Hand-over after the visit to the packaging-machine builder.

They need a flanged three-phase servo motor with holding brake and resolver, for feed and positioning axes on packaging and handling machines. Some axes are vertical, and the load must stay put when power goes. They expect to take 400 a year. It is a middle-priced product.

**Performance**
- 1.1 N m continuous at 4,000 rpm, 3.3 N m peak, from a 3 x 230 V drive with a 320 V bus
- Short cycles with many reversals, so low rotor inertia counts
- At least 2 N m held without power
- 145 N radial at the middle of the shaft end, with a 60 N push into the motor
- 20,000 hours of bearing life at rated speed under those loads

**Surroundings**
- Halls up to 40 °C, no forced cooling
- Dust and water jets: IP65

**Room**
- Body within 80 mm square, and 220 mm behind the mounting face
- Nothing higher than 85 mm above the shaft axis
- 4 kg at most
- The connector must swivel, because the cable leaves to the front, left or right. It may then overhang the body's sides.

**Fixed by their machines**
- Spigot 60 j6, 2.5 mm high; four M5 screws on a 75 mm circle, put in from the motor's side
- Plain shaft end 9 k6, 20 mm long from the mounting face, with an M3 centre hole
- One M23 x 1 hybrid cable: three phases, earth, a brake pair, a temperature pair and a screened six-way element for the resolver
- The drive gives 24 V for the brake and 7 V at 10 kHz for the resolver

**Service**
- A failed resolver must be replaceable without exposing the winding or pulling a bearing.

We are a small motor works with turning, milling, grinding and winding of our own. Outside we have the usual suppliers of castings, profiles, pressings, mouldings, sheet work, magnets, coatings and standard parts.

**Design reasoning**

**What the axis asks for**

At 4,000 rpm the shaft turns at 419 rad/s, so 1.1 N m is 461 W. The worst shaft load is 145 N, 10 mm in front of the mounting face, together with the 60 N push. The brake must hold 2 N m with the supply off.

**Slim and long, or wide and short**

The room allows an 80 mm body. A stator scaled up to 68 mm outside would need a stack of only about 58 mm, but its rotor would have about 1.4 times the inertia for the same torque. These axes reverse constantly and the length is available, so I take a 70 mm frame. The stator is 58 mm outside, 32 mm in the bore and 80 mm long.

The rotor's radius is 15.6 mm, so the shear at its surface is 1.1 / (2π × 0.0156² × 0.08) = 9 kPa continuous and 27 kPa at the peak. That is moderate for a self-cooled magnet motor.

**Eighteen slots for six poles**

Nine tooth coils would have shorter ends, but link only 0.87 of the flux with six poles. I use 18 slots and nine coils, each spanning three slots, which is a full pole. The end turns cost about 12 mm at each end. Each coil has 45 turns of 0.56 mm wire, three coils in series per phase, connected in star. Aramid liners, wedges and tape separate copper, iron and phases.

I estimate 40 V per 1,000 rpm, still to be tested. At 4,000 rpm that is 160 V, or 226 V at the crest, under the 320 V bus. The torque constant is √3 × 40 / 104.7 = 0.66 N m/A, so rated torque takes 1.7 A and the peak 5 A. A phase holds about 30 m of wire, or 2.2 ohms. It loses 3 × 1.67² × 2.2 = 18 W cold in all three phases, and about 25 W hot.

Both kinds of sheet are M400-50A, 0.5 mm thick. At 160 of each per motor, 64,000 a year justify stamping dies.

**Keeping 24 magnets on the core**

A skewed stator would smooth the torque but make the slots harder to line and wind. I keep the slots straight and split the rotor into four packs, each turned 5° past the last. That is a quarter of the 20° slot pitch, so the packs' pulls on the teeth largely cancel. Each pack carries six neodymium shells, 2.5 mm thick, between stamped nibs.

A 0.3 mm glass bandage holds them. At 5,600 rpm, about where the bus voltage runs out, the magnets press on it with about 0.09 MPa, which gives 0.09 × 15.3 / 0.3 = 4.6 MPa of hoop stress, little for glass and epoxy. The running gap is 0.4 mm. Brass discs at both ends give metal to drill for balance.

**A sawn profile round the stator**

A cast housing would need a pattern or die and the same boring afterwards. An extruded 6063 profile needs a die too, but brings the ribs with it and serves both stator housing and rear housing: 153.5 mm per motor, 61 m a year. The shields and cover are 6061 bar. Their value lies in turned seats that a casting would need as well.

The stack is shrunk in over a retaining compound with 0.1 mm of interference, 0.08 at least. A locking screw would need a hole through the sealed wall. When the thermistors trip, at 155 °C in the winding, I estimate that the housing has outgrown the stack by 0.065 mm, so 0.015 mm remains. With 4.2 mm of wall this gives 70,000 × 0.015/58 × 4.2/29 = 2.6 MPa. At a friction of 0.15 that holds over 100 N m before the stack's own give, against 3.3 N m.

The flange screws need corner reliefs, which run to 41 mm behind the mounting face. They thin the housing to 1.35 mm, and to 0.55 mm at the bore's front chamfer, and overlap the first 7.5 mm of the stack. The rest of the length gives the grip, but even the least interference puts 70,000 × 0.08/58 × 4.2/1.35 = 300 MPa into the thin wall when cold, before the stack's give; 6063 yields at about 200. This stays open: the stack's first 8 mm must be ground clear of the bore, and the reliefs need rounder inner corners to thicken the front edge.

**The rear bearing is the fixed one**

Between the bearings, 128 mm apart, an aluminium housing outgrows the steel shaft by 128 × 0.000011 × 80 = 0.11 mm over 80 K. With the front bearing fixed, that would use half of the brake's 0.2 mm gap. So a 6000 is fixed at the rear, beside the brake, and a 6001 floats in front under a 60 N wave spring.

The front bearing carries 145 × 150/128 = 170 N, the rear one 25 N. With the spring at its strongest, 73 N, the equivalent loads are about 0.56 × 170 + 2 × 73 = 241 N in front and 0.56 × 25 + 1.6 × (73 + 60) = 227 N behind. On catalogue ratings of 5.1 and 4.55 kN that is about 39,000 and 33,000 hours at 4,000 rpm.

The C45 shaft sees 145 × 10 / 71.6 = 20 MPa of bending where the 9 mm end meets the mounting face, and 23 MPa of torsion at the peak.

**Brake first, resolver last**

The bought permanent-magnet brake holds 2.5 N m and releases at 24 V and 9 W. Putting it behind the resolver would make it easier to reach, but it would then have to come off for every resolver change. I put it against the rear bearing. Its body bears on the outer ring and its hub on the inner ring, so the gap needs no setting.

The frameless resolver sits last, in a carrier centred on the rear shield. The carrier's closed wall keeps brake dust off the cable and plug outside; the resolver itself still faces the brake. One M8 x 1 nut clamps resolver rotor, brake hub and bearing.

**Fourteen contacts through one mouth**

A bought angled M23 connector swivels 270° on top of the rear shield. Eight single leads rise through its neck: phases, earth, brake and thermistors. They have 65 mm to spare, coiled in the barrel, so that their contacts can be latched outside the mouth.

The resolver's cable has three twisted pairs in a braid and runs forward over the brake. Its gate is 6 mm wide and its socket 10.5 mm, so the socket goes on after the cable is through.

**Water and dust**

Four O-rings of 1.5 mm cord seal the registers in 1.15 mm of depth, a squeeze of 23%. A fifth lies under the connector. A 12 x 24 x 5 lip seal closes the shaft, running at 2.5 m/s. The holes of the three bearing-retainer screws go right through the front shield, so the screws' thread lock must also seal.

**Building it up on the rotor**

1. Wind and varnish the stator. Warm the housing to 190 °C, which opens its bore by 0.23 mm, and shrink it on.
2. Press discs and packs on the shaft, glue and band the magnets, then magnetise and balance.
3. Press on the front shield with its bearing. Lower the housing over the rotor on guide rails, against the magnets' pull.
4. Fit the rear shield with bearing and brake body, then brake hub, carrier and resolver. Set the resolver to zero.
5. Fit the connector, then the rear housing and cover.

To change a resolver, take off cover and rear housing, unplug it, and undo nut and clamps. On a vertical axis the load must be propped first: the nut also clamps the brake's hub, and turning it can make the 2.5 N m brake slip. Changing the brake means removing the rear shield, which is a works repair.

**Against the brief**

- 1.1 N m continuous at 4,000 rpm in 40 °C: to be tested. Hot copper and brake give 34 W on 0.055 m² of plain sides. At 10 W/m²K that is about 60 K, without iron loss and without the help of ribs and flange. Iron loss at 200 Hz and seal friction must be added before release; if that is too hot, the stack must grow into the 22 mm of length still free.
- 3.3 N m peak on the 320 V bus: to be tested; 5 A by estimate. The winding's inductive drop at speed must be worked out first.
- Low inertia: served by the slim rotor; no limit was set.
- Holding 2 N m without power: met cold by the brake's rating of 2.5 N m; to be tested hot. Its maker must state the hot torque, and the closing time, during which a vertical load can sink.
- Shaft loads: met. Tripled for the sharp step, bending and peak torsion make √(60² + 3 × 69²) = 134 MPa, under C45's fatigue limit of about 250. Push and spring, 133 N together, end on the brake body's three M3 screws, at about 9 MPa.
- 20,000 hours: met for bearing fatigue, 33,000 at the worse bearing. Missed for grease life, estimated at 23,000 hours at 85 °C but only about half that at 100 °C, which is what 60 K makes of a 40 °C hall. Before release, both bearings need a grease rated for 20,000 hours at the temperature that the heat test shows, which may cost more. The model asks for a polyurea grease for 160 °C, but not yet for one rated for those hours.
- IP65: to be tested.
- Body: met, 70 mm square of 80, and 198 mm of 220 behind the face.
- Height above the axis: met, 72.7 mm of 85 over the connector's cap.
- Mass: met, 3.1 kg of 4 by estimate.
- Cable to front, left or right: met. Turned sideways, the capped connector stands 18 mm past the body.
- Flange, shaft end and drive supplies: met as given. The cable's thread and 14 contacts match; its pin layout and coding aren't given and must be asked of the buyer.
- Resolver change: met; rear shield, carrier and both bearings stay in place.
- Middle price: not costed; to be done for 400 a year before release.

design.py (build123d, millimetres) builds the pieces and their assembly, and ends with product, the parts list, where each made piece names the folder of its shop programs. Its other words: bodies: what moves as one, the first standing still; joins: how the copies of a body hold; joints: a tree, each at 0 in the pose drawn; holds_by: the pair that keeps a setting, or hand, or load; flexible: thin and springy; cables: drawn only; order: each copy with the way it comes from, and how far; show: about six seconds of the product at work; stands: false if it is held, hung or bolted down; mounted: what a wall, door or bench holds; in_place: wound, tied or threaded where it sits; yearly: how many are made in a year; spec: the ratings, loads, sizes and flows of such a product; drives: what moves each axis; tools: tool points with their payload; tolerances: datums, sizes and fits that matter, by piece. Part 1 of 2:

FILE: design.py
"""Flanged three-phase servo motor, 70 mm frame, with holding brake, resolver and one swivelling M23 connector.

Round pieces are built about their own Z, which points rearward in the motor; their Y points up.
A name that ends in _X is a distance behind the mounting face. Angles count from the far side, so 90 is the top.
"""
import math

from build123d import *


# Frame
FRAME, CORNER_D = 70, 87
HALF = FRAME / 2
FLANGE_T, HOUSING_X, SHIELD_X, BAND_X, REAR_X, COVER_X, END_X = 7, 11.5, 124, 144, 152, 193, 198
HOUSING_L, RIBBED_L, SHIELD_L = SHIELD_X - HOUSING_X, BAND_X - SHIELD_X, REAR_X - SHIELD_X
REAR_L, COVER_T = COVER_X - REAR_X, END_X - COVER_X
LEAD_IN, EDGE = 0.5, 0.3

# Ribbed profile: each groove runs from one height above the centre line to another, and has a depth
SIDE_GROOVES = [(5.5, 9.7, 2.6), (13.8, 18.4, 4.3)]
FLAT_HALF, FLAT_H = 19.7, 34  # the flats at top and bottom lie 1 mm under the corner fins
CORNER_GROOVE = (FLAT_HALF, 24.3, 6.5)
FIN_OUT, BOSS_R, TIP_R = 25.8, 4, 0.5
NOTCH_R = 2.1  # a 4 mm cutter follows the same outline on the rear shield
PROFILE_BORE = 56.2
RELIEF_X, RELIEF_R = 41, 6

# Flange, IEC 60072: spigot 60 j6, four holes for M5 on a 75 circle
SPIGOT_D, SPIGOT_H, BOLT_CIRCLE, BOLT_HOLE = 60, 2.5, 75, 5.8
DISH_D, DISH_X, DISH_R = 54, 4.5, 6
RECESS_D = DISH_D - 1
HUB_D, HUB_X, HUB_R, SEAL_D = 29, 0.5, 3, 24
SEAL_W, SEAL_GRIP, LIP_D = 5, 0.2, 22
SCREW_CIRCLE, SCREW_ANGLE = 66.5, 20
RETAINER_CIRCLE, RETAINER_ANGLES, MOUTH_D, MOUTH_DEPTH = 35, (90, 210, 330), 4.4, 1.5

# M3 screws
M3, M3_PITCH, M3_CLEAR, M3_SINK, CBORE_D, CBORE_DEPTH = 3, 0.5, 3.4, 6.8, 5.9, 3.2
TAP_DEEP, TAP_SHORT, DRILL_PAST = 9, 6.5, 2
SHIELD_CBORE_DEPTH, SINK_UNDER = 5, 0.04

# Registers, each with a static radial O-ring groove after ISO 3601-2
FRONT_BORE, REAR_BORE, REGISTER_L, REGISTER_PLAY, ROOM_D = 58, 57, 5, 0.03, 52.5
CORD, GROOVE_W, GROOVE_DEPTH, RING_LEAD_IN = 1.5, 2, 1.15, 0.8
GROOVE_FROM = (REGISTER_L - GROOVE_W) / 2

# Bearings 6001 and 6000 (bore, outside, width, inner ring's outside) and what lies beside them
FRONT_BEARING, REAR_BEARING = (12, 28, 8, 17.1), (10, 26, 8, 15.1)
SPRING_X, FRONT_BEARING_X, REAR_BEARING_X = 6.5, 8, 136
FRONT_SHOULDER_X, BRAKE_X = FRONT_BEARING_X + FRONT_BEARING[2], REAR_BEARING_X + REAR_BEARING[2]
FLOAT_PLAY, SEAT_GRIP, BALL_D, RACE_PLAY = 0.01, 0.004, 4.76, 0.05
FLOAT = 1.5  # from the front bearing to its retainer; the four lengths that place the bearing take 0.25 of it, and heat 0.11
RETAINER_X, RETAINER_D, RETAINER_BORE, RETAINER_T = FRONT_SHOULDER_X + FLOAT, 48, 22, 3
PAD_H = RETAINER_X - HOUSING_X - REGISTER_L
CLIP_T, CLIP_GROOVE_D, CLIP_GROOVE_W = 1, 11.5, 1.1

# Stator
STACK_X, SHEET, SHEETS = 33.5, 0.5, 160
STACK_L = SHEET * SHEETS
STACK_END_X = STACK_X + STACK_L
STATOR_BORE, SLOTS, TOOTH_W, SLOT_MOUTH = 32, 18, 2.9, 1.8
SHRINK = 0.1  # 0.08 to 0.15 on the ground stack; the housing outgrows the stack by 0.065 when the thermistors trip
SLOT_IN, SLOT_OUT, SLOT_R = 16.8, 24.6, 0.6
SLOT_PITCH = 360 / SLOTS
SEAMS, SEAM_R = 6, 1
KEYWAY_FLOOR, KEYWAY_W, KEYWAY_R = 27.5, 3.2, 0.4

# Winding and its insulation
LINER_T, CUFF, WEDGE_T, WEDGE_LAP, TAPE_T, GLUE = 0.2, 3, 0.3, 3.3, 0.18, 0.03
COIL_SPAN = 3 * SLOT_PITCH
COIL_ANGLES = [10 + 2 * SLOT_PITCH * k for k in range(SLOTS // 2)]
# An end turn arches from cuff to cuff. It is pressed to an oval of 17 mm2, of which its 45 enamelled wires fill 77%.
TURN_R, ARCH_H = 20.6, 6
HALF_TURN = [(0.6, 6, 3.6), (1.7, 4.8, 4.8), (2.1, 4, 5.5), (2.2, 3.8, 5.8), (2.2, 3.8, 5.8), (1.8, 4.6, 5.1), (0, 5.8, 4.8)]  # out from TURN_R, depth, width
END_TURN = HALF_TURN + [(-out, deep, wide) for out, deep, wide in HALF_TURN[-2::-1]]
CROWN = len(HALF_TURN) - 1
CROWN_H = CUFF + ARCH_H + END_TURN[CROWN][2] / 2 + GLUE + TAPE_T
PTC_D, PTC_L, PTC_COILS = 2.2, 5, (3, 4, 5)
LACING_W, LACING_T, LACING_H = 3, 0.2, CUFF + ARCH_H / 2
LACING_BORE = 2 * (TURN_R + max(out + deep / 2 for out, deep, _ in END_TURN) + TAPE_T + 2 * GLUE)
END_CAP_T, END_CAP_H, END_CAP_CORNER, FRONT_CAP_BORE, REAR_CAP_BORE = 0.25, CROWN_H + 0.1, 1.2, 34, 47

# Rotor
POLES, RINGS, CORE_D, MAGNET_T, MAGNET_ARC, BANDAGE_T = 6, 4, 25.6, 2.5, 50, 0.3
MAGNET_L = 19.5  # shorter than its pack, which is stacked to height within half a sheet; the next packs' nibs lie across its ends
POLE_PITCH, STAGGER = 360 / POLES, SLOT_PITCH / RINGS
NIB_W, NIB_H, NIB_R, NIB_ANGLE = 2.1, 0.8, 0.25, (MAGNET_ARC + POLE_PITCH) / 2
ROTOR_D = CORE_D + 2 * MAGNET_T
DISC_T = 4
DISC_X = STACK_X - DISC_T

# Shaft end 9 k6 x 20 with a DIN 332 D centre hole
END_D, END_L, CENTRE_D, CENTRE_TAP = 9, 20, 5.8, 9
COLLAR_D, CORE_SEAT_D, CORE_GRIP, NECK_D, TAIL_D, TAIL_PLAY = 16, 14, 0.04, 13, 9, 0.01
THREAD_D, THREAD_PITCH, UNDERCUT_D, UNDERCUT_W, TAIL_END_X, TAIL_CENTRE_D = 8, 1, 6.5, 2, 194.5, 3
KEY_X, KEY_W, KEY_L, KEY_DEPTH = 166, 3, 8, 1.8  # DIN 6885 A
KEY_PLAY = 0.02  # the keyway is 2.98 to 3.06 wide; the shaft nut clamps the hub, so the key doesn't rock

# Rear shield's inside, brake and resolver
WALL_X, WALL_BORE, CLAMP_GAP = 133, 20, 0.3
BRAKE_D, BRAKE_L, BRAKE_GAP, BRAKE_CIRCLE, BRAKE_ANGLES, SLIP = 44, 17.5, 0.2, 35, (30, 150, 270), 0.03
WINDOW_R, WINDOW_W, WINDOW_ARC, GATE_W, WELL_D, WELL_FLOOR = 23, 6.4, 28, 6, 17, 20
EARTH_R, EARTH_ANGLE, LUG_T, LUG_L, TOOTHED_T = 21, 210, 0.6, 9, 0.4
CENTRING_D, CENTRING_L, CENTRING_PLAY, SKIRT_L, CARRIER_TAP = 54, 3, 0.02, 2.5, 10
CENTRING_END_X = REAR_X + REGISTER_L + CENTRING_L
CARRIER_X, CARRIER_L, CARRIER_D, CUP_D, CUP_L, CARRIER_CIRCLE = CENTRING_END_X - SKIRT_L, 23.5, 56.4, 44.4, 12.5, 49.5
CARRIER_END_X = CARRIER_X + CARRIER_L
CHANNEL_W, CHANNEL_FLOOR = 11, CUP_D / 2 + 1
SOCKET_X, SOCKET_L, SOCKET_W, SOCKET_H, SOCKET_WALL, SOCKET_DEPTH, WAY_PITCH = 166, 8, 10.5, 4, 0.6, 4, 1.5
RESOLVER_X, RESOLVER_L, RESOLVER_D, RESOLVER_BORE, RIM_D, RIM_T = 171, 16, 37, 21, 41, 1.5
NUT_X, NUT_H = RESOLVER_X + RESOLVER_L, 6.8
CLAMP_CIRCLE, CLAMP_ANGLES, CLAMP_D, CLAMP_H, HEEL_GAP = 46, (60, 180, 300), 8, 3.5, 0.2
COVER_FLOOR = 2.5

# M23 x 1 angled connector, from the middle of its foot
PLUG_X, FOOT, FOOT_T, FOOT_HOLES = 138.5, 25.7, 3, 19.8
COLLAR_OUT, COLLAR_H, NECK_OUT, NECK_BORE, FLUTE_H = 24.6, 7, 23, 15, 14
BARREL_Z, BARREL_D, BARREL_BORE, BARREL_L, MOUTH_L, PLUG_THREAD = 25.5, 25.8, 19, 29, 20, 23
CAP_D, CAP_L, CAP_RIM_D, CAP_RIM_L, CAP_RIBS = 25, 24, 26.4, 5, 36
SPANNER_FROM, SPANNER_L, SPANNER_W, SPANNER_H, SADDLE_D, JOINT_LINE = 8.5, 3.5, 26.4, 20, 25.4, 0.4
FOOT_RING = 19

# Hybrid insert. Each phase pin stands in a tube that reaches 5 mm past its tip, and its crimp lies 5 mm deep in its chamber:
# through air a phase is 6 mm from the shell and 10 mm from any signal (IEC 60664-1 asks 5.5 and 8 at 630 V).
INSERT_BACK, INSERT_L, INSERT_STOP, CRIMP_DEPTH, CODE_W, CODE_H = 20, 17, 0.8, 5, 1.6, 0.7
TUBE_BORE, TUBE_D, TUBE_L = 4.4, 6, 11.5
CHAMBER_L, SOLDER_CUP, WAIST_L = 16, 2.5, 2
PHASE_PIN, EARTH_PIN, AUX_PIN, SIGNAL_PIN = (2.8, 2, 6.5), (2.8, 2, 9), (1.6, 1, 6.5), (1.1, 0.6, 5.5)  # body, pin, length of pin; earth makes first
PHASE_CIRCLE, PHASE_STEP, EARTH_PLACE, PTC_PLACE, BRAKE_PLACE = 12.8, 48, (0, -1), (6.6, 3.3), (4.9, 5.9)
SCREEN_UP, SCREEN_D, SCREEN_BORE, SCREEN_H, FERRULE_D, FERRULE_L, SIGNAL_CIRCLE = 4.6, 6.6, 6, 8, 4.2, 4, 3.8

# Leads: where they leave a coil, the lanes that they run in, and their bends
HEAD, TAIL = CROWN + 1, CROWN + 2
LINK_R, LANE_PITCH, PASSAGE_R, TURN_UP, LEAD_BEND = 17.5, 1.2, 24.2, 21.5, 5
FEEDBACK_D, FEEDBACK_BEND = 3.2, 10
SLEEVE_UP, SLEEVE_L, SLEEVE_BORE, SLEEVE_D, TIE_W, TIE_T = 29.4, 18, 13.2, 14.2, 2.5, 0.9

# Rating label
LABEL_X, LABEL_L, LABEL_W, LABEL_T, LABEL_R = 53, 70, 30, 0.2, 1.5

DOWN, UP = (Align.CENTER, Align.CENTER, Align.MAX), (Align.CENTER, Align.CENTER, Align.MIN)


def polar(r, angle):
    return r * math.cos(math.radians(angle)), r * math.sin(math.radians(angle))


def circle_of(d, angles):
    return [polar(d / 2, a) for a in angles]


CORNERS = circle_of(BOLT_CIRCLE, (45, 135, 225, 315))
SIDE_SCREWS = circle_of(SCREW_CIRCLE, [a + s * SCREW_ANGLE for a in (0, 180) for s in (-1, 1)])
FACE_SCREWS = SIDE_SCREWS + [(y, x) for x, y in SIDE_SCREWS]
RETAINER_SCREWS = circle_of(RETAINER_CIRCLE, RETAINER_ANGLES)
BRAKE_SCREWS = circle_of(BRAKE_CIRCLE, BRAKE_ANGLES)
CARRIER_SCREWS = circle_of(CARRIER_CIRCLE, BRAKE_ANGLES)
CLAMP_SCREWS = circle_of(CLAMP_CIRCLE, CLAMP_ANGLES)
EARTH_SCREW = polar(EARTH_R, EARTH_ANGLE)
FOOT_SCREWS = [(a * FOOT_HOLES / 2, b * FOOT_HOLES / 2) for a in (-1, 1) for b in (-1, 1)]


def facing(z):
    """A plane at z that looks forward, with the piece's Y."""
    return Plane((0, 0, z), x_dir=(-1, 0, 0), z_dir=(0, 0, -1))


def half_section(points, radii=None):
    """A sketch to revolve about Z, from (radius, z) corners; radii rounds the corners of those numbers."""
    with BuildSketch(Plane.XZ, mode=Mode.PRIVATE) as sketch:
        Polygon(*points, align=None)
        for k, r in (radii or {}).items():
            fillet(sketch.vertices().sort_by_distance(points[k])[0], r)
    return sketch.sketch


def register(bore, z, way):
    """Outline of a sealed register for that bore, from its shoulder at z to its tip."""
    r, root = (bore - REGISTER_PLAY) / 2, bore / 2 - GROOVE_DEPTH
    steps = [(r, 0), (r, GROOVE_FROM), (root, GROOVE_FROM), (root, GROOVE_FROM + GROOVE_W), (r, GROOVE_FROM + GROOVE_W),
             (r, REGISTER_L - LEAD_IN), (r - LEAD_IN, REGISTER_L)]
    return [(radius, z + way * along) for radius, along in steps]


def pad(d, z, height):
    """Outline of a round step that stands on a register's tip and ends at z."""
    return [(d / 2, z - height), (d / 2, z - EDGE), (d / 2 - EDGE, z)]


def tapped(plane, points, depth):
    """Blind M3 holes under that plane: the thread, and the tap drill beyond it."""
    core = (M3 - M3_PITCH) / 2
    with BuildPart(mode=Mode.PRIVATE) as hole:
        revolve(half_section([(0, 0), (M3 / 2, 0), (M3 / 2, -depth), (core, -depth), (core, -depth - DRILL_PAST),
                              (0, -depth - DRILL_PAST - core * math.tan(math.radians(20)))]), Axis.Z)
    return [plane.location * Pos(x, y) * hole.part for x, y in points]


def mirrored(points):
    """The same places on a plane that looks forward."""
    return [(-x, y) for x, y in points]


def ribbed_outline():
    """The housing profile: fins at the sides, a flat top and bottom, and a screw boss in each corner."""
    with BuildSketch(mode=Mode.PRIVATE) as outline:
        Rectangle(FRAME, 2 * FIN_OUT)
        Rectangle(2 * FIN_OUT, FRAME)
        with Locations(*CORNERS):
            Circle(BOSS_R)
        fillet([v for v in outline.vertices() if FIN_OUT < max(abs(v.X), abs(v.Y)) < FLAT_H], NOTCH_R)
        with Locations((0, HALF), (0, -HALF)):  # the underside is like the top
            Rectangle(CORNER_GROOVE[0] + CORNER_GROOVE[1], 2 * (HALF - FLAT_H), mode=Mode.SUBTRACT)
        for low, high, depth in (*SIDE_GROOVES, CORNER_GROOVE):
            with GridLocations(FRAME, low + high, 2, 2):
                SlotOverall(2 * depth, high - low, mode=Mode.SUBTRACT)
        low, high, depth = CORNER_GROOVE
        with GridLocations(low + high, FRAME, 2, 2):
            SlotOverall(2 * depth, high - low, rotation=90, mode=Mode.SUBTRACT)
        fillet([v for v in outline.vertices() if abs(v.X) > HALF - TIP_R or (abs(v.Y) > FLAT_H - TIP_R and abs(v.X) > 1)], TIP_R)
    return outline.sketch


def dish_section():
    """The trough between spigot and hub; it reaches 1 mm out of the face."""
    top = -SPIGOT_H - 1
    return half_section([(HUB_D / 2, top), (DISH_D / 2, top), (DISH_D / 2, DISH_X), (HUB_D / 2, DISH_X)], {2: DISH_R, 3: HUB_R})


def front_shield_section():
    """Outside from the hub's face to the retainer's pad, and the bore from there back to the hub."""
    seat, seal = (FRONT_BEARING[1] + FLOAT_PLAY) / 2, SEAL_D / 2
    outside = [(RECESS_D / 2, HUB_X), (RECESS_D / 2, -SPIGOT_H), (SPIGOT_D / 2 - EDGE, -SPIGOT_H), (SPIGOT_D / 2, EDGE - SPIGOT_H), (SPIGOT_D / 2, 0),
               (CORNER_D / 2, 0), (CORNER_D / 2, HOUSING_X), *register(FRONT_BORE, HOUSING_X, 1), *pad(RETAINER_D, RETAINER_X, PAD_H)]
    bore = [(seat + LEAD_IN, RETAINER_X), (seat, RETAINER_X - LEAD_IN), (seat, SPRING_X), (LIP_D / 2, SPRING_X), (LIP_D / 2, HUB_X + SEAL_W),
            (seal, HUB_X + SEAL_W), (seal, HUB_X + EDGE), (seal + EDGE, HUB_X)]
    return outside + bore


def step_outline():
    """The step behind the flange plate; its corners are cut back for the mounting screws' heads."""
    with BuildSketch(mode=Mode.PRIVATE) as outline:
        Rectangle(FRAME, FRAME)
        with GridLocations(2 * FLAT_HALF + FRAME, 2 * FLAT_HALF + FRAME, 2, 2):
            RectangleRounded(FRAME, FRAME, RELIEF_R, mode=Mode.SUBTRACT)
        chamfer([v for v in outline.vertices() if max(abs(v.X), abs(v.Y)) > FLAT_H], EDGE)
    return outline.sketch


def make_front_shield():
    with BuildPart() as shield:
        revolve(half_section(front_shield_section()), Axis.Z)
        Box(FRAME, FRAME, 4 * RETAINER_X, mode=Mode.INTERSECT)
        revolve(dish_section(), Axis.Z, mode=Mode.SUBTRACT)
        with BuildPart(mode=Mode.PRIVATE) as plate:  # the flange plate, with its back edge broken
            with BuildSketch():
                Rectangle(FRAME, FRAME)
                Circle(CORNER_D / 2, mode=Mode.INTERSECT)
            extrude(amount=FLANGE_T)
            chamfer(plate.faces().sort_by(Axis.Z)[-1].edges(), EDGE)
        with BuildPart(mode=Mode.PRIVATE) as reliefs:  # all that lies beside the step and behind the plate
            with BuildSketch(Plane.XY.offset(FLANGE_T - EDGE)):
                Circle(CORNER_D)
                add(step_outline(), mode=Mode.SUBTRACT)
            extrude(amount=HOUSING_X)
            add(plate.part, mode=Mode.SUBTRACT)
        add(reliefs.part, mode=Mode.SUBTRACT)
        spigot, flange, hub, step = (shield.faces().filter_by(Plane.XY).filter_by_position(Axis.Z, z - EDGE, z + EDGE)[0]
                                     for z in (-SPIGOT_H, 0, HUB_X, HOUSING_X))
        chamfer([edge for wire in (*spigot.inner_wires(), flange.outer_wire(), hub.outer_wire(), step.outer_wire()) for edge in wire.edges()], EDGE)
        with Locations(facing(0)):
            with Locations(*CORNERS):
                Hole(BOLT_HOLE / 2)
            with Locations(*FACE_SCREWS):
                CounterBoreHole(M3_CLEAR / 2, CBORE_D / 2, CBORE_DEPTH)
        with Locations(facing(DISH_X)):
            with Locations(*RETAINER_SCREWS):
                CounterBoreHole(M3 / 2, MOUTH_D / 2, MOUTH_DEPTH)
    return shield.part


def make_stator_housing():
    front, rear, shoulder = FRONT_BORE / 2, REAR_BORE / 2, STACK_END_X - HOUSING_X
    with BuildPart() as housing:
        extrude(ribbed_outline(), amount=HOUSING_L)
        # the stator is shrunk in from the front, up to the shoulder
        revolve(half_section([(0, 0), (front + RING_LEAD_IN, 0), (front, RING_LEAD_IN), (front, shoulder), (rear, shoulder),
                              (rear, HOUSING_L - RING_LEAD_IN), (rear + RING_LEAD_IN, HOUSING_L), (0, HOUSING_L)]), Axis.Z, mode=Mode.SUBTRACT)
        with BuildPart(mode=Mode.PRIVATE) as relief:
            Box(FRAME, FRAME, 2 * (RELIEF_X - HOUSING_X))
            fillet(relief.edges(), RELIEF_R)
        with GridLocations(2 * FLAT_HALF + FRAME, 2 * FLAT_HALF + FRAME, 2, 2):
            add(relief.part, mode=Mode.SUBTRACT)
        add(tapped(facing(0), FACE_SCREWS, TAP_DEEP), mode=Mode.SUBTRACT)
        add(tapped(Plane.XY.offset(HOUSING_L), SIDE_SCREWS, TAP_DEEP), mode=Mode.SUBTRACT)
    return housing.part


def rear_shield_section():
    """Both registers and the carrier's centring, then brake recess, bearing seat and wiring room; z = 0 is the face on the stator housing."""
    brake, seat, end = BRAKE_D / 2, REAR_BEARING[1] / 2, CENTRING_END_X - SHIELD_X
    floor, shoulder, wall = BRAKE_X - CLAMP_GAP - SHIELD_X, REAR_BEARING_X - SHIELD_X, WALL_X - SHIELD_X
    outside = [*register(REAR_BORE, 0, -1)[::-1], (CORNER_D / 2, 0), (CORNER_D / 2, SHIELD_L), *register(REAR_BORE, SHIELD_L, 1),
               *pad(CENTRING_D - CENTRING_PLAY, end, CENTRING_L)]
    inside = [(brake + EDGE, end), (brake, end - EDGE), (brake, floor), (seat + LEAD_IN, floor), (seat, floor - LEAD_IN), (seat, shoulder),
              (WALL_BORE / 2, shoulder), (WALL_BORE / 2, wall), (ROOM_D / 2, wall), (ROOM_D / 2, -REGISTER_L)]
    return outside + inside


def make_rear_shield():
    wall, end = WALL_X - SHIELD_X, CENTRING_END_X - SHIELD_X
    top = Plane((0, FLAT_H, PLUG_X - SHIELD_X), x_dir=(0, 0, 1), z_dir=(0, 1, 0))
    with BuildPart() as shield:
        revolve(half_section(rear_shield_section()), Axis.Z)
        Box(FRAME, FRAME, 4 * SHIELD_L, mode=Mode.INTERSECT)
        with BuildSketch():  # the housing's ribs run on, up to the smooth band
            Circle(CORNER_D)
            add(ribbed_outline(), mode=Mode.SUBTRACT)
        extrude(amount=RIBBED_L, mode=Mode.SUBTRACT)
        with BuildSketch(top):  # the connector's seat crosses the band
            Rectangle(2 * SHIELD_L, 2 * FLAT_HALF)
        extrude(amount=HALF - FLAT_H, mode=Mode.SUBTRACT)
        with BuildSketch(Plane.XY.offset(wall)):  # window for the brake's and resolver's leads
            SlotArc(Edge.make_circle(WINDOW_R, start_angle=90 - WINDOW_ARC / 2, end_angle=90 + WINDOW_ARC / 2), WINDOW_W)
        extrude(amount=SHIELD_L, mode=Mode.SUBTRACT)
        with Locations((0, CENTRING_D / 2, end)):  # the feedback cable's gate through the centring
            Box(GATE_W, WINDOW_W, CENTRING_L, align=DOWN, mode=Mode.SUBTRACT)
        with Locations(top):  # well under the connector
            Hole(WELL_D / 2, FLAT_H - WELL_FLOOR)
        add(tapped(top, FOOT_SCREWS, TAP_SHORT), mode=Mode.SUBTRACT)
        with Locations(Plane.XY.offset(SHIELD_L)):  # screws into the stator housing
            with Locations(*SIDE_SCREWS):
                CounterBoreHole(M3_CLEAR / 2, CBORE_D / 2, SHIELD_CBORE_DEPTH)
        with Locations(*BRAKE_SCREWS):
            Hole(M3_CLEAR / 2)
        add(tapped(Plane.XY.offset(SHIELD_L), CORNERS, TAP_DEEP), mode=Mode.SUBTRACT)
        add(tapped(Plane.XY.offset(end), CARRIER_SCREWS, CARRIER_TAP), mode=Mode.SUBTRACT)
        add(tapped(facing(wall), mirrored([EARTH_SCREW]), TAP_SHORT), mode=Mode.SUBTRACT)
    return shield.part


def make_rear_housing():
    bore = REAR_BORE / 2
    with BuildPart() as housing:
        extrude(ribbed_outline(), amount=REAR_L)  # its top is like the stator housing's
        revolve(half_section([(0, 0), (bore + RING_LEAD_IN, 0), (bore, RING_LEAD_IN), (bore, REAR_L - RING_LEAD_IN),
                              (bore + RING_LEAD_IN, REAR_L), (0, REAR_L)]), Axis.Z, mode=Mode.SUBTRACT)
        with Locations(*CORNERS):
            Hole(M3_CLEAR / 2)
    return housing.part


def rear_cover_section():
    floor = COVER_T - COVER_FLOOR
    return [(0, floor), (ROOM_D / 2, floor), (ROOM_D / 2, -REGISTER_L), *register(REAR_BORE, 0, -1)[::-1],
            (CORNER_D / 2, 0), (CORNER_D / 2, COVER_T), (0, COVER_T)]


def make_rear_cover():
    with BuildPart() as cover:
        revolve(half_section(rear_cover_section()), Axis.Z)
        Box(FRAME, FRAME, 4 * COVER_T, mode=Mode.INTERSECT)
        chamfer(cover.faces().sort_by(Axis.Z)[-1].edges(), EDGE)
        with Locations(Plane.XY.offset(COVER_T)):
            with Locations(*CORNERS):
                CounterBoreHole(M3_CLEAR / 2, CBORE_D / 2, CBORE_DEPTH)
    return cover.part


def shaft_steps():
    """Diameter, start and end of each step, from the output end; only the first two show."""
    disc_end, tail, thread = STACK_END_X + DISC_T, BRAKE_X - LEAD_IN, NUT_X - LEAD_IN
    return [(END_D, -END_L, 0), (FRONT_BEARING[0] + SEAT_GRIP, 0, FRONT_SHOULDER_X), (COLLAR_D, FRONT_SHOULDER_X, DISC_X),
            (CORE_SEAT_D + CORE_GRIP, DISC_X, disc_end + LEAD_IN), (NECK_D, disc_end + LEAD_IN, REAR_BEARING_X),
            (REAR_BEARING[0] + SEAT_GRIP, REAR_BEARING_X, tail), (TAIL_D - TAIL_PLAY, tail, thread - UNDERCUT_W), (THREAD_D, thread - UNDERCUT_W, TAIL_END_X)]


def stepped(steps):
    """The outline of those steps, with a lead-in on each edge that stands out."""
    sizes, points = [0, *(d for d, _, _ in steps), 0], []
    for before, (d, start, end), after in zip(sizes, steps, sizes[2:]):
        first, last = (LEAD_IN if n == 0 else EDGE for n in (before, after))
        points += [(d / 2 - first, start), (d / 2, start + first)] if before < d else [(d / 2, start)]
        points += [(d / 2, end - last), (d / 2 - last, end)] if after < d else [(d / 2, end)]
    return points


def make_shaft():
    with BuildPart() as shaft:
        revolve(half_section([(0, -END_L), *stepped(shaft_steps()), (0, TAIL_END_X)]), Axis.Z)
        for d, width, end in ((CLIP_GROOVE_D, CLIP_GROOVE_W, FRONT_BEARING_X), (UNDERCUT_D, UNDERCUT_W, NUT_X - LEAD_IN)):  # DIN 471, DIN 76
            with BuildSketch(Plane.XY.offset(end)):
                Circle(COLLAR_D)
                Circle(d / 2, mode=Mode.SUBTRACT)
            extrude(amount=-width, mode=Mode.SUBTRACT)
        add(tapped(facing(-END_L), [(0, 0)], CENTRE_TAP), mode=Mode.SUBTRACT)
        for plane, d in ((facing(-END_L), CENTRE_D), (Plane.XY.offset(TAIL_END_X), TAIL_CENTRE_D)):  # 60 degree centres
            with Locations(plane):
                Cone(0, d / 2, d / 2 * math.sqrt(3), align=DOWN, mode=Mode.SUBTRACT)
        with BuildSketch(Plane((0, TAIL_D / 2 - KEY_DEPTH, KEY_X), x_dir=(0, 0, 1), z_dir=(0, 1, 0))):
            SlotOverall(KEY_L + KEY_PLAY, KEY_W + KEY_PLAY)
        extrude(amount=KEY_W, mode=Mode.SUBTRACT)
    return shaft.part


def slot_half_width(r, inset=0.0):
    half = math.radians(SLOT_PITCH / 2)
    return r * math.tan(half) - (TOOTH_W / 2 + inset) / math.cos(half)


def slot_outline(inset=0.0, start=SLOT_IN):
    """One slot along X between parallel-sided teeth, less an inset at its flanks and bottom."""
    end = SLOT_OUT - inset
    narrow, wide = slot_half_width(start, inset), slot_half_width(end, inset)
    with BuildSketch(mode=Mode.PRIVATE) as slot:
        Polygon((start, -narrow), (end, -wide), (end, wide), (start, narrow), align=None)
        fillet(slot.vertices().group_by(Axis.X)[-1], SLOT_R - inset)
    return slot.sketch


def make_stator_lamination():
    with BuildPart() as lamination:
        with BuildSketch():
            Circle((FRONT_BORE + SHRINK) / 2)
            Circle(STATOR_BORE / 2, mode=Mode.SUBTRACT)
            with PolarLocations(0, SLOTS, SLOT_PITCH / 2):
                add(slot_outline(), mode=Mode.SUBTRACT)
            with PolarLocations(STATOR_BORE / 2, SLOTS, SLOT_PITCH / 2):
                Rectangle(2, SLOT_MOUTH, mode=Mode.SUBTRACT)
            with PolarLocations(FRONT_BORE / 2, SEAMS, SLOT_PITCH):  # the stack's laser welds lie in these notches
                Circle(SEAM_R, mode=Mode.SUBTRACT)
            with Locations((KEYWAY_FLOOR + KEYWAY_W / 2, 0)):  # keyway for stacking, and for the fixture that lowers the stator into the housing
                RectangleRounded(KEYWAY_W, KEYWAY_W, KEYWAY_R, mode=Mode.SUBTRACT)
        extrude(amount=SHEET)
    return lamination.part


def make_slot_liner():
    with BuildPart() as liner:
        with BuildSketch(Plane.XY.offset(-CUFF)):
            add(slot_outline())
            add(slot_outline(LINER_T, SLOT_IN - 1), mode=Mode.SUBTRACT)
        extrude(amount=STACK_L + 2 * CUFF)
    return liner.part


def make_slot_wedge():
    """A channel that shuts the slot; its legs lap the liner's, so that the seam from copper to iron is over 3 mm long."""
    with BuildPart() as wedge:
        with BuildSketch(Plane.XY.offset(-CUFF)):
            add(slot_outline(LINER_T))
            Rectangle(2 * (SLOT_IN + WEDGE_LAP), STATOR_BORE, mode=Mode.INTERSECT)
            add(slot_outline(LINER_T + WEDGE_T, SLOT_IN + WEDGE_T), mode=Mode.SUBTRACT)
        extrude(amount=STACK_L + 2 * CUFF)
    return wedge.part


def turn_plane(row, way):
    """Where that row of END_TURN lies, behind the stack (way 1) or before it (-1). Its X points out from the axis."""
    cos, sin = polar(1, 180 * row / (len(END_TURN) - 1))
    angle, cuff = COIL_SPAN / 2 * (1 - cos), STACK_L / 2 + way * (STACK_L / 2 + CUFF)
    ahead = (*polar(TURN_R * math.radians(COIL_SPAN / 2) * sin, angle + 90), way * ARCH_H * cos)
    return Plane((*polar(TURN_R + END_TURN[row][0], angle), cuff + way * ARCH_H * sin), x_dir=(*polar(1, angle), 0), z_dir=ahead)


def end_turn(way, cover=0.0):
    with BuildPart(mode=Mode.PRIVATE) as turn:
        for row, (_, deep, wide) in enumerate(END_TURN):
            with BuildSketch(turn_plane(row, way)):
                Circle(1)
                scale(by=(deep / 2 + cover, wide / 2 + cover, 1))
        loft()
    return turn.part


def make_coil():
    """45 turns of 0.56 mm wire over three slots. Each end turn passes outside the coil before it and inside the next."""
    # the wires are drawn as one solid of the bundle's size
    with BuildPart() as coil:
        with BuildSketch(Plane.XY.offset(-CUFF)):
            with PolarLocations(0, 2, 0, COIL_SPAN, endpoint=True):
                add(slot_outline(LINER_T + WEDGE_T, SLOT_IN + WEDGE_T))
                add(slot_outline(LINER_T, SLOT_IN + WEDGE_LAP))
        extrude(amount=STACK_L + 2 * CUFF)
        add([end_turn(-1), end_turn(1)])
    return coil.part


def make_phase_tape(way):
    """Wound round one end turn from cuff to cuff, so that two layers part the phases at each crossing."""
    skins = end_turn(way, GLUE + TAPE_T), end_turn(way, GLUE)
    walls = [skin.faces().filter_by(GeomType.PLANE, reverse=True)[0] for skin in skins]
    ends = zip(*(skin.faces().filter_by(GeomType.PLANE).sort_by(Axis.Y) for skin in skins))
    with BuildPart() as tape:
        add(Solid(Shell([*walls, *(Face(outer.outer_wire(), [inner.outer_wire()]) for outer, inner in ends)])))
    return tape.part


def make_ring(bore, outside, width):
    with BuildPart() as ring:
        Cylinder(outside / 2, width, align=UP)
        Hole(bore / 2)
    return ring.part


def make_lacing():
    # stitched through the end turns, and drawn as one band round them
    return make_ring(LACING_BORE, LACING_BORE + 2 * LACING_T, LACING_W)


def make_end_cap(bore):
    """Insulates the end turns from housing, retainer and rear register; z = 0 is the stack's face."""
    r, knee, t = LACING_BORE / 2 + LACING_T + GLUE, END_CAP_H - END_CAP_CORNER, END_CAP_T
    rim, mitre = r - END_CAP_CORNER, t * math.tan(math.radians(22.5))
    with BuildPart() as cap:
        revolve(half_section([(r, 0), (r + t, 0), (r + t, knee + mitre), (rim + mitre, END_CAP_H + t), (bore / 2, END_CAP_H + t),
                              (bore / 2, END_CAP_H), (rim, END_CAP_H), (r, knee)]), Axis.Z)
    return cap.part


def make_thermistor():
    with BuildPart() as bead:
        Cylinder(PTC_D / 2, PTC_L, rotation=(90, 0, 0))
        fillet(bead.edges().filter_by(GeomType.CIRCLE), 0.5)
    return bead.part


def make_rotor_lamination():
    """Each magnet lies between two nibs, with 0.07 mm of play a side."""
    with BuildPart() as lamination:
        with BuildSketch():
            Circle(CORE_D / 2)
            with PolarLocations(CORE_D / 2, POLES, NIB_ANGLE):
                RectangleRounded(2 * NIB_H, NIB_W, NIB_R)
            Circle(CORE_SEAT_D / 2, mode=Mode.SUBTRACT)
        extrude(amount=SHEET)
    return lamination.part


def make_balance_disc():
    with BuildPart() as disc:
        Cylinder(ROTOR_D / 2, DISC_T, align=UP)
        Hole(CORE_SEAT_D / 2)
        chamfer(disc.edges().filter_by(GeomType.CIRCLE), EDGE)
    return disc.part


def make_magnet():
    """z = 0 is the front of its pack of sheets, on whose middle it lies."""
    inner, start = CORE_D / 2 + GLUE, (STACK_L / RINGS - MAGNET_L) / 2
    end = start + MAGNET_L
    with BuildPart() as magnet:
        revolve(half_section([(inner, start), (ROTOR_D / 2, start), (ROTOR_D / 2, end), (inner, end)]), Axis.Z, MAGNET_ARC)
    return magnet.part


def make_bandage():
    """Cured, then turned between the shaft's centres to within 0.03 mm."""
    return make_ring(ROTOR_D, ROTOR_D + 2 * BANDAGE_T, STACK_L + DISC_T)


def make_bearing_retainer():
    with BuildPart() as retainer:
        Cylinder(RETAINER_D / 2, RETAINER_T, align=UP)
        Hole(RETAINER_BORE / 2)
        with Locations(Plane.XY.offset(RETAINER_T)):
            with Locations(*RETAINER_SCREWS):
                CounterSinkHole(M3_CLEAR / 2, M3_SINK / 2, counter_sink_angle=90)
    return retainer.part


def carrier_section():
    skirt, cup, seat, out = CENTRING_D / 2, CUP_D / 2, RESOLVER_D / 2, CARRIER_D / 2
    return [(skirt + EDGE, 0), (out - EDGE, 0), (out, EDGE), (out, CARRIER_L - EDGE), (out - EDGE, CARRIER_L), (seat + EDGE, CARRIER_L),
            (seat, CARRIER_L - EDGE), (seat, CUP_L), (cup, CUP_L), (cup, SKIRT_L), (skirt, SKIRT_L), (skirt, EDGE)]


def make_resolver_carrier():
    """A cup whose skirt centres on the rear shield. It clears the brake, and shuts its armature in."""
    with BuildPart() as carrier:
        revolve(half_section(carrier_section()), Axis.Z)
        with BuildSketch():  # channel for the feedback cable and its socket, outside the cup's wall; the rear housing closes it
            with Locations((0, CHANNEL_FLOOR + CHANNEL_W / 2)):
                Rectangle(CHANNEL_W, CHANNEL_W)
        extrude(amount=CARRIER_L, mode=Mode.SUBTRACT)
        with Locations(*CARRIER_SCREWS):
            Hole(M3_CLEAR / 2)
        add(tapped(Plane.XY.offset(CARRIER_L), CLAMP_SCREWS, TAP_SHORT), mode=Mode.SUBTRACT)
    return carrier.part


def make_rating_label():
    with BuildPart() as label:
        with BuildSketch():
            RectangleRounded(LABEL_L, LABEL_W, LABEL_R)
        extrude(amount=LABEL_T)
    return label.part


# Bought pieces

def make_cap_screw(length):
    with BuildPart() as screw:
        revolve(half_section([(0, -length), (1.15, -length), (M3 / 2, 0.36 - length), (M3 / 2, 0), (2.75, 0), (2.75, 2.7), (2.5, M3), (0, M3)]), Axis.Z)
        with BuildSketch(Plane.XY.offset(M3)):
            RegularPolygon(1.25, 6, major_radius=False)
        extrude(amount=-1.65, mode=Mode.SUBTRACT)
    return screw.part


def make_button_screw(length):
    with BuildPart() as screw:
        with BuildSketch(Plane.XZ):
            with BuildLine():
                Polyline((1.15, 1.65), (0, 1.65), (0, -length), (1.15, -length), (M3 / 2, 0.36 - length), (M3 / 2, 0), (2.85, 0), (2.85, 0.25))
                RadiusArc((2.85, 0.25), (1.15, 1.65), -3)
            make_face()
        revolve(axis=Axis.Z)
        with BuildSketch(Plane.XY.offset(1.65)):
            RegularPolygon(1, 6, major_radius=False)
        extrude(amount=-1, mode=Mode.SUBTRACT)
    return screw.part


def make_sunk_screw(length):
    with BuildPart() as screw:
        revolve(half_section([(0, -length), (1.2, -length), (M3 / 2, 0.3 - length), (M3 / 2, -1.86), (3.36, 0), (0, 0)]), Axis.Z)
        with BuildSketch():
            RegularPolygon(1, 6, major_radius=False)
        extrude(amount=-1.3, mode=Mode.SUBTRACT)
    return screw.part


def make_nut():
    with BuildPart() as nut:
        with BuildSketch():
            RegularPolygon(6.5, 6, major_radius=False)
        extrude(amount=NUT_H)
        revolve(half_section([(THREAD_D / 2, 0), (6.45, 0), (7.6, 0.85), (7.6, NUT_H - 0.85), (6.45, NUT_H), (THREAD_D / 2, NUT_H)]),
                Axis.Z, mode=Mode.INTERSECT)
    return nut.part


def make_inner_ring(bore, outside, width, shoulder):
    with BuildPart() as ring:
        add(make_ring(bore, shoulder, width))
        chamfer(ring.edges().filter_by(GeomType.CIRCLE).group_by(SortBy.RADIUS)[0], EDGE)
        with Locations((0, 0, width / 2)):  # raceway
            Torus((bore + outside) / 4, BALL_D / 2 + RACE_PLAY, mode=Mode.SUBTRACT)
    return ring.part


def make_outer_ring(bore, outside, width, shoulder):
    with BuildPart() as ring:
        add(make_ring(shoulder + 0.5, outside, width))
        chamfer(ring.edges().filter_by(GeomType.CIRCLE).group_by(SortBy.RADIUS)[-1], EDGE)
        with Locations((0, 0, width / 2)):  # the row of balls, which holds the two rings together
            Torus((bore + outside) / 4, BALL_D / 2)
    return ring.part


def make_o_ring(bore):
    with BuildPart() as ring:
        Torus((bore + CORD) / 2, CORD / 2)
    return ring.part


def make_shaft_seal():
    """Rubber-cased, with its open side and lip toward the output end."""
    out, lip = (SEAL_D + SEAL_GRIP) / 2, FRONT_BEARING[0] / 2
    with BuildPart() as seal:
        revolve(half_section([(out, 0.2), (out, SEAL_W), (lip + 1, SEAL_W), (lip + 0.6, 3), (lip - 0.2, 1.8), (lip + 0.4, 1), (lip + 1.4, 1),
                              (lip + 1.8, 2), (out - 1.6, 2), (out - 1.2, 0), (out - 0.2, 0)]), Axis.Z)
    return seal.part


def make_wave_spring():
    """A gap-type spring of three waves, 50 N/mm. Its room is held within 0.25 mm each way: 47 to 73 N, and 6 N less when hot."""
    # its free height is 2.7; it is drawn 0.2 mm into the bearing that it presses
    strip, rise = 0.4, FRONT_BEARING_X - SPRING_X + 0.2
    with BuildPart() as spring:
        for angle in range(10, 351, 10):
            z = strip / 2 + (rise - strip) * (1 + math.cos(math.radians(3 * angle))) / 2
            with BuildSketch(Plane((*polar(12.5, angle), z), x_dir=(*polar(1, angle), 0), z_dir=(*polar(1, angle + 90), 0))):
                Rectangle(2.4, strip)
        loft(ruled=True)
    return spring.part


def make_circlip():
    with BuildPart() as clip:
        with BuildSketch():
            with Locations((0, -0.4)):
                Circle(CLIP_GROOVE_D / 2 + 1.4)
            with Locations((-2, 7), (2, 7)):
                Circle(1.8)
                Circle(0.75, mode=Mode.SUBTRACT)
            Circle(CLIP_GROOVE_D / 2, mode=Mode.SUBTRACT)
            Rectangle(1, 20, align=(Align.CENTER, Align.MIN), mode=Mode.SUBTRACT)
        extrude(amount=CLIP_T)
    return clip.part


def make_key():
    with BuildPart() as key:
        with BuildSketch(Plane((0, 0, 0), x_dir=(0, 0, 1), z_dir=(0, 1, 0))):
            SlotOverall(KEY_L, KEY_W)
        extrude(amount=KEY_W)
    return key.part


def make_brake_body():
    """Inner and outer pole with the magnet between them, and the release coil potted in their face."""
    out, bore = (BRAKE_D - SLIP) / 2, WALL_BORE / 2
    with BuildPart() as body:
        revolve(half_section([(bore, 0), (out - EDGE, 0), (out, EDGE), (out, BRAKE_L - EDGE), (out - EDGE, BRAKE_L), (out - 2.5, BRAKE_L),
                              (out - 2.5, BRAKE_L - 1), (bore + 4, BRAKE_L - 1), (bore + 4, BRAKE_L), (bore, BRAKE_L)]), Axis.Z)
        with Locations(facing(0)):
            with Locations(*BRAKE_SCREWS):
                Hole(M3 / 2, TAP_SHORT)
    return body.part


def make_brake_armature():
    """Hub, flat spring and armature, riveted together. The hub's sleeve stands on the bearing's inner ring."""
    face, bore, end = BRAKE_L + BRAKE_GAP, TAIL_D / 2, RESOLVER_X - BRAKE_X
    with BuildPart() as armature:
        revolve(half_section([(bore + EDGE, 0), (7, 0), (7, face + 2.9), (15, face + 2.9), (15, face + 2.5), (WALL_BORE / 2, face + 2.5), (WALL_BORE / 2, face),
                              (21, face), (21, face + 2.5), (18, face + 2.5), (18, face + 6), (8.5, face + 6), (8.5, end), (bore, end), (bore, EDGE)]), Axis.Z)
        with BuildSketch():
            Rectangle(KEY_W, bore + KEY_W - KEY_DEPTH + 0.2, align=(Align.CENTER, Align.MIN))
        extrude(amount=end, mode=Mode.SUBTRACT)
        with Locations((0, 0, face + 6)), PolarLocations(15, 3):
            Cylinder(2, 0.8, align=UP)
    return armature.part


def make_resolver_stator():
    out, bore, rim = (RESOLVER_D - CENTRING_PLAY) / 2, RESOLVER_BORE / 2, CARRIER_END_X - RESOLVER_X
    with BuildPart() as stator:
        revolve(half_section([(bore, 0), (out - EDGE, 0), (out, EDGE), (out, rim), (RIM_D / 2, rim), (RIM_D / 2, rim + RIM_T), (out - 1, rim + RIM_T),
                              (out - 1, RESOLVER_L - 1), (out - 2, RESOLVER_L), (bore, RESOLVER_L)]), Axis.Z)
    return stator.part


def make_resolver_rotor():
    out, bore = RESOLVER_BORE / 2 - 0.35, TAIL_D / 2
    with BuildPart() as rotor:
        revolve(half_section([(bore + EDGE, 0), (7.5, 0), (7.5, 1), (out, 1), (out, 7), (8.5, 7), (8.5, 10), (out, 10), (out, RESOLVER_L - 1),
                              (7.5, RESOLVER_L - 1), (7.5, RESOLVER_L), (bore, RESOLVER_L), (bore, EDGE)]), Axis.Z)
    return rotor.part


def make_resolver_clamp():
    """Its nose, toward -X, pinches the resolver's rim before its heel meets the carrier."""
    with BuildPart() as clamp:
        with Locations((0, 0, HEEL_GAP)):
            Cylinder(CLAMP_D / 2, CLAMP_H - HEEL_GAP, align=UP)
        Hole(1.6)
        with Locations((-CLAMP_D / 2, 0)):
            Box(4, CLAMP_D, RIM_T, align=UP, mode=Mode.SUBTRACT)
    return clamp.part


def plug_outline():
    """The resolver plug's section about its row of contacts; one cut corner keys it."""
    with BuildSketch(mode=Mode.PRIVATE) as outline:
        Rectangle(SOCKET_W - 2 * SOCKET_WALL, SOCKET_H - 2 * SOCKET_WALL)
        chamfer(outline.vertices().group_by(Axis.Y)[-1].sort_by(Axis.X)[-1], 1)
    return outline.sketch


def make_resolver_socket():
    with BuildPart() as socket:
        Box(SOCKET_W, SOCKET_H, SOCKET_L, align=UP)
        with BuildSketch(Plane.XY.offset(SOCKET_L)):
            add(plug_outline())
        extrude(amount=-SOCKET_DEPTH, mode=Mode.SUBTRACT)
    return socket.part


def make_resolver_plug():
    with BuildPart() as plug:
        extrude(plug_outline(), amount=SOCKET_L)
        with Locations((0, 0, SOCKET_L)):  # grip
            Box(SOCKET_W, SOCKET_H - SOCKET_WALL, 1.5, align=DOWN)
    return plug.part


def make_earth_lug():
    with BuildPart() as lug:
        Cylinder(2.9, LUG_T, align=UP)
        Box(3, LUG_L, LUG_T, align=(Align.CENTER, Align.MIN, Align.MIN))
        Hole(1.6)
        with BuildSketch(Plane.XZ.offset(-LUG_L)), Locations((0, 1.5)):
            Circle(1.4)
        extrude(amount=4.5)
    return lug.part


def make_toothed_washer():
    with BuildPart() as washer:
        Cylinder(2.4, TOOTHED_T, align=UP)
        with PolarLocations(2.4, 8):
            Box(1.1, 1, TOOTHED_T, align=UP)
        Hole(1.6)
    return washer.part


def make_lead_sleeve():
    """Keeps the leads from chafing in the swivel."""
    return make_ring(SLEEVE_BORE, SLEEVE_D, SLEEVE_L)


def make_cable_tie():
    """Holds the sleeve on the leads."""
    return make_ring(SLEEVE_D, SLEEVE_D + 2 * TIE_T, TIE_W)


def make_connector_foot():
    pilot = WELL_D / 2 - 0.05
    with BuildPart() as foot:
        with BuildSketch():
            RectangleRounded(FOOT, FOOT, 3)
        extrude(amount=FOOT_T)
        revolve(half_section([(0, -2), (pilot - EDGE, -2), (pilot, EDGE - 2), (pilot, 0), (COLLAR_OUT / 2, 0), (COLLAR_OUT / 2, COLLAR_H - 0.8),
                              (COLLAR_OUT / 2 - 0.8, COLLAR_H), (0, COLLAR_H)]), Axis.Z)
        revolve(half_section([(0, -2), (NECK_BORE / 2, -2), (NECK_BORE / 2, 2.5), (9.55, 2.5), (9.55, 4.5), (9.05, 4.5), (9.05, COLLAR_H), (0, COLLAR_H)]),
                Axis.Z, mode=Mode.SUBTRACT)  # swivel seat
        add(make_ring(FOOT_RING - 0.4, FOOT_RING - 0.4 + 2 * GROOVE_W, GROOVE_DEPTH), mode=Mode.SUBTRACT)
        with Locations((0, 0, COLLAR_H)), Locations(*FOOT_SCREWS):
            CounterBoreHole(1.6, 3, COLLAR_H - FOOT_T)
    return foot.part


def insert_outline():
    with BuildSketch(mode=Mode.PRIVATE) as outline:
        Circle(BARREL_BORE / 2)
        with Locations((0, BARREL_BORE / 2)):
            Rectangle(CODE_W, 2 * CODE_H, mode=Mode.SUBTRACT)
    return outline.sketch

def make_connector_elbow():
    """The barrel points to -X; its thread is M23 x 1."""
    mouth = Plane((-BARREL_L, 0, BARREL_Z), x_dir=(0, 1, 0), z_dir=(1, 0, 0))
    with BuildPart() as elbow:
        with BuildSketch(mouth):
            Circle(BARREL_D / 2)
        extrude(amount=BARREL_L + BARREL_D)
        with BuildSketch():  # the barrel's back is round about the swivel
            with Locations((-BARREL_L, 0)):
                SlotCenterToCenter(2 * BARREL_L, BARREL_D + 0.2)
        extrude(amount=2 * BARREL_Z, mode=Mode.INTERSECT)
        revolve(half_section([(0, 2.6), (9.5, 2.6), (9.5, 4.45), (9, 4.45), (9, COLLAR_H), (NECK_OUT / 2, COLLAR_H), (NECK_OUT / 2, FLUTE_H + 1),
                              (SADDLE_D / 2, BARREL_Z - 5), (SADDLE_D / 2, BARREL_Z), (0, BARREL_Z)], {6: 12, 7: 8}), Axis.Z)  # the neck blends into the barrel
        with Locations(*FOOT_SCREWS):  # flutes let the foot's screws in past the neck
            Cylinder(3, FLUTE_H, align=UP, mode=Mode.SUBTRACT)
        with BuildPart(mode=Mode.PRIVATE) as collar:  # spanner collar
            with BuildSketch(mouth.offset(SPANNER_FROM)):
                RectangleRounded(SPANNER_W, SPANNER_H, 1.5)
            extrude(amount=SPANNER_L)
            fillet(collar.edges().filter_by(Axis.X, reverse=True), 0.8)
        add(collar.part)
        with BuildSketch(mouth):  # the die's joint line, on both sides
            Rectangle(BARREL_D + JOINT_LINE, JOINT_LINE)
        extrude(amount=SPANNER_FROM + SPANNER_L / 2)
        with BuildSketch(mouth):
            Circle(PLUG_THREAD / 2)
        extrude(amount=-MOUTH_L)
        with BuildSketch(mouth.offset(-MOUTH_L)):  # the insert's seat, with a rib that clocks it and the cable's plug
            add(insert_outline())
        extrude(amount=MOUTH_L + BARREL_L - INSERT_BACK, mode=Mode.SUBTRACT)
        with BuildSketch(mouth):
            Circle(BARREL_BORE / 2 - INSERT_STOP)
        extrude(amount=BARREL_L + 6, mode=Mode.SUBTRACT)
        Cylinder(NECK_BORE / 2, BARREL_Z + 5, align=UP, mode=Mode.SUBTRACT)
    return elbow.part


# Contacts of the insert, as (across, up): phases below, earth between them and the signals, the resolver's six inside their screen
PHASES = dict(zip("UVW", circle_of(PHASE_CIRCLE, (270 + PHASE_STEP, 270, 270 - PHASE_STEP))))
AUXILIARY = dict(zip(("PTC2", "brake+", "PTC1", "brake-"), [PTC_PLACE, BRAKE_PLACE, *mirrored([PTC_PLACE, BRAKE_PLACE])]))
PINS = {**PHASES, "PE": EARTH_PLACE, **AUXILIARY}
SIGNALS = dict(zip(("R1", "R2", "S1", "S3", "S2", "S4"), circle_of(SIGNAL_CIRCLE, range(0, 360, 60))))


def make_connector_insert():
    """z = 0 is its back, as for its screen and contacts."""
    with BuildPart() as insert:
        extrude(insert_outline(), amount=-INSERT_L)
        with BuildSketch(Plane.XY.offset(-INSERT_L)), Locations(*PHASES.values()):
            Circle(TUBE_D / 2)
            Circle(TUBE_BORE / 2, mode=Mode.SUBTRACT)
        extrude(amount=-TUBE_L)
        for (body, d, _), places in ((PHASE_PIN, PHASES.values()), (EARTH_PIN, [EARTH_PLACE]), (AUX_PIN, AUXILIARY.values())):
            with Locations(*places):  # a contact's shoulder stands on its chamber's floor
                CounterBoreHole(d / 2, body / 2, CHAMBER_L, INSERT_L)
        with Locations((0, SCREEN_UP)):
            Hole(SCREEN_D / 2, INSERT_L)
    return insert.part


def make_contact(body, d, length):
    tip = -INSERT_L - length
    with BuildPart() as pin:
        revolve(half_section([(0, -CRIMP_DEPTH), (body / 2, -CRIMP_DEPTH), (body / 2, -CHAMBER_L), (d / 2, -CHAMBER_L), (d / 2, tip + d / 2), (d / 5, tip), (0, tip)]), Axis.Z)
    return pin.part


def make_signal_screen():
    """Its ferrule is crimped on the feedback cable's braid, and its mouth meets the inner screen of the cable's plug."""
    out, bore, mouth = SCREEN_D / 2, SCREEN_BORE / 2, -INSERT_L - SCREEN_H
    with BuildPart() as screen:
        revolve(half_section([(bore, mouth), (out, mouth), (out, 0), (FERRULE_D / 2, 0), (FERRULE_D / 2, FERRULE_L), (FEEDBACK_D / 2, FERRULE_L),
                              (FEEDBACK_D / 2, -EDGE), (bore, -EDGE)]), Axis.Z)
    return screen.part


def make_signal_contact():
    """Moulded into its insulator, which fills its waist; its solder cup stands out behind."""
    body, d, _ = SIGNAL_PIN
    with BuildPart() as pin:
        add(make_contact(*SIGNAL_PIN))
        with Locations((0, 0, 2 * WAIST_L - CHAMBER_L)):
            add(make_ring(d, 2 * body, WAIST_L), mode=Mode.SUBTRACT)
    return pin.part


def make_signal_insulator():
    with BuildPart() as insulator:
        with BuildSketch(Plane.XY.offset(-INSERT_L)):
            Circle(SCREEN_BORE / 2)
        extrude(amount=INSERT_L - CRIMP_DEPTH - SOLDER_CUP)
        with Locations(*SIGNALS.values()):
            add(make_signal_contact(), mode=Mode.SUBTRACT)
    return insulator.part


def make_protective_cap():
    """z = 0 is its open end."""
    with BuildPart() as cap:
        revolve(half_section([(PLUG_THREAD / 2, 0), (CAP_D / 2, 0), (CAP_D / 2, 0.8 - CAP_L), (CAP_D / 2 - 1, 0.2 - CAP_L), (4, -CAP_L), (3.5, EDGE - CAP_L),
                              (0, EDGE - CAP_L), (0, 2.5 - CAP_L), (PLUG_THREAD / 2, 2.5 - CAP_L)]), Axis.Z)
        with BuildSketch(Plane.XY.offset(0.8 - CAP_L)):
            Circle(CAP_RIM_D / 2 - 0.7)
            with PolarLocations(CAP_RIM_D / 2 - 0.8, CAP_RIBS):
                Circle(0.8)
            Circle(CAP_D / 2 - 0.5, mode=Mode.SUBTRACT)
        extrude(amount=CAP_RIM_L)
    return cap.part


def at(x, place=(0, 0), turn=0, forward=False):
    """A place on the motor: x behind the flange, (across, up) from the axis. forward turns the piece's Z toward the shaft end."""
    return Pos(x, 0, HALF) * Plane.YZ.location * Pos(*place) * Rot(0, 0, turn) * Rot(0, 180 * forward, 0)


PLUG = Pos(PLUG_X, 0, HALF + FLAT_H)
PLUG_AXIS = FLAT_H + BARREL_Z
FRONT_RING, REAR_RING = (bore - 2 * CORD for bore in (FRONT_BORE, REAR_BORE))
SLOT_ANGLES = [SLOT_PITCH * (k + 0.5) for k in range(SLOTS)]
INSERT_X, SOCKET_UP = PLUG_X - INSERT_BACK, CHANNEL_FLOOR + SOCKET_H / 2
RESOLVER_PLUG_X = SOCKET_X + SOCKET_L - SOCKET_DEPTH
PTC_X = STACK_END_X + CROWN_H + PTC_D / 2
PTC_ANGLES = [COIL_ANGLES[k] + COIL_SPAN / 2 for k in PTC_COILS]
# Each ring of magnets, with its pack of sheets, stands a quarter of a slot pitch past the one before, in place of a skewed stack
RING_SHEETS = SHEETS // RINGS
MAGNETS = [(STACK_X + ring * STACK_L / RINGS, pole * POLE_PITCH + ring * STAGGER) for ring in range(RINGS) for pole in range(POLES)]

if __name__ == "__main__":
    stator_lamination, rotor_lamination, magnet = make_stator_lamination(), make_rotor_lamination(), make_magnet()
    liner, wedge, coil, thermistor, lacing = make_slot_liner(), make_slot_wedge(), make_coil(), make_thermistor(), make_lacing()
    front_tape, rear_tape = make_phase_tape(-1), make_phase_tape(1)
    disc, clamp, rear_ring = make_balance_disc(), make_resolver_clamp(), make_o_ring(REAR_RING)
    phase_contact, aux_contact, signal_contact = make_contact(*PHASE_PIN), make_contact(*AUX_PIN), make_signal_contact()
    insert, screen = at(INSERT_X, (0, PLUG_AXIS)), at(INSERT_X, (0, PLUG_AXIS + SCREEN_UP))
    m3x8, m3x16, m3x30, m3x50 = (make_cap_screw(length) for length in (8, 16, 30, 50))
    sunk, button = make_sunk_screw(12), make_button_screw(8)
    assembly = Compound(children=[
        at(0) * make_front_shield(),  # Front shield-1
        at(HOUSING_X) * make_stator_housing(),  # Stator housing-1
        at(SHIELD_X) * make_rear_shield(),  # Rear shield-1
        at(REAR_X) * make_rear_housing(),  # Rear housing-1
        at(COVER_X) * make_rear_cover(),  # Rear cover-1
        Pos(LABEL_X, 0, HALF + FLAT_H) * make_rating_label(),  # Rating label-1
        *[at(CBORE_DEPTH, p, forward=True) * m3x16 for p in FACE_SCREWS],  # Face screw, thread lock
        *[at(REAR_X - SHIELD_CBORE_DEPTH, p) * m3x30 for p in SIDE_SCREWS],  # Shield screw
        *[at(END_X - CBORE_DEPTH, p) * m3x50 for p in CORNERS],  # Cover screw
        at(HOUSING_X + REGISTER_L / 2) * make_o_ring(FRONT_RING),  # Front O-ring-1
        *[at(x) * rear_ring for x in (SHIELD_X - REGISTER_L / 2, REAR_X + REGISTER_L / 2, COVER_X - REGISTER_L / 2)],  # Rear O-ring
        *[at(STACK_X + k * SHEET) * stator_lamination for k in range(SHEETS)],  # Stator lamination
        *[at(STACK_X, turn=a) * liner for a in SLOT_ANGLES],  # Slot liner
        *[at(STACK_X, turn=a) * wedge for a in SLOT_ANGLES],  # Slot wedge
        *[at(STACK_X, turn=a) * coil for a in COIL_ANGLES],  # Coil
        *[at(STACK_X, turn=a) * front_tape for a in COIL_ANGLES],  # Front phase tape
        *[at(STACK_X, turn=a) * rear_tape for a in COIL_ANGLES],  # Rear phase tape
        *[at(x) * lacing for x in (STACK_X - LACING_H - LACING_W, STACK_END_X + LACING_H)],  # Lacing tape
        at(STACK_X, forward=True) * make_end_cap(FRONT_CAP_BORE),  # Front end-turn cap-1
        at(STACK_END_X) * make_end_cap(REAR_CAP_BORE),  # Rear end-turn cap-1
        *[at(PTC_X, polar(TURN_R, a), a) * thermistor for a in PTC_ANGLES],  # Thermistor
        at(0) * make_shaft(),  # Shaft-1
        *[at(STACK_X + k * SHEET, turn=k // RING_SHEETS * STAGGER) * rotor_lamination for k in range(SHEETS)],  # Rotor lamination
        *[at(x) * disc for x in (DISC_X, STACK_END_X)],  # Balance disc
        *[at(x, turn=a) * magnet for x, a in MAGNETS],  # Rotor magnet
        at(STACK_X - DISC_T / 2) * make_bandage(),  # Rotor bandage-1
        at(HUB_X) * make_shaft_seal(),  # Shaft seal-1
        at(SPRING_X) * make_wave_spring(),  # Wave spring-1
        at(FRONT_BEARING_X - CLIP_T) * make_circlip(),  # Circlip-1
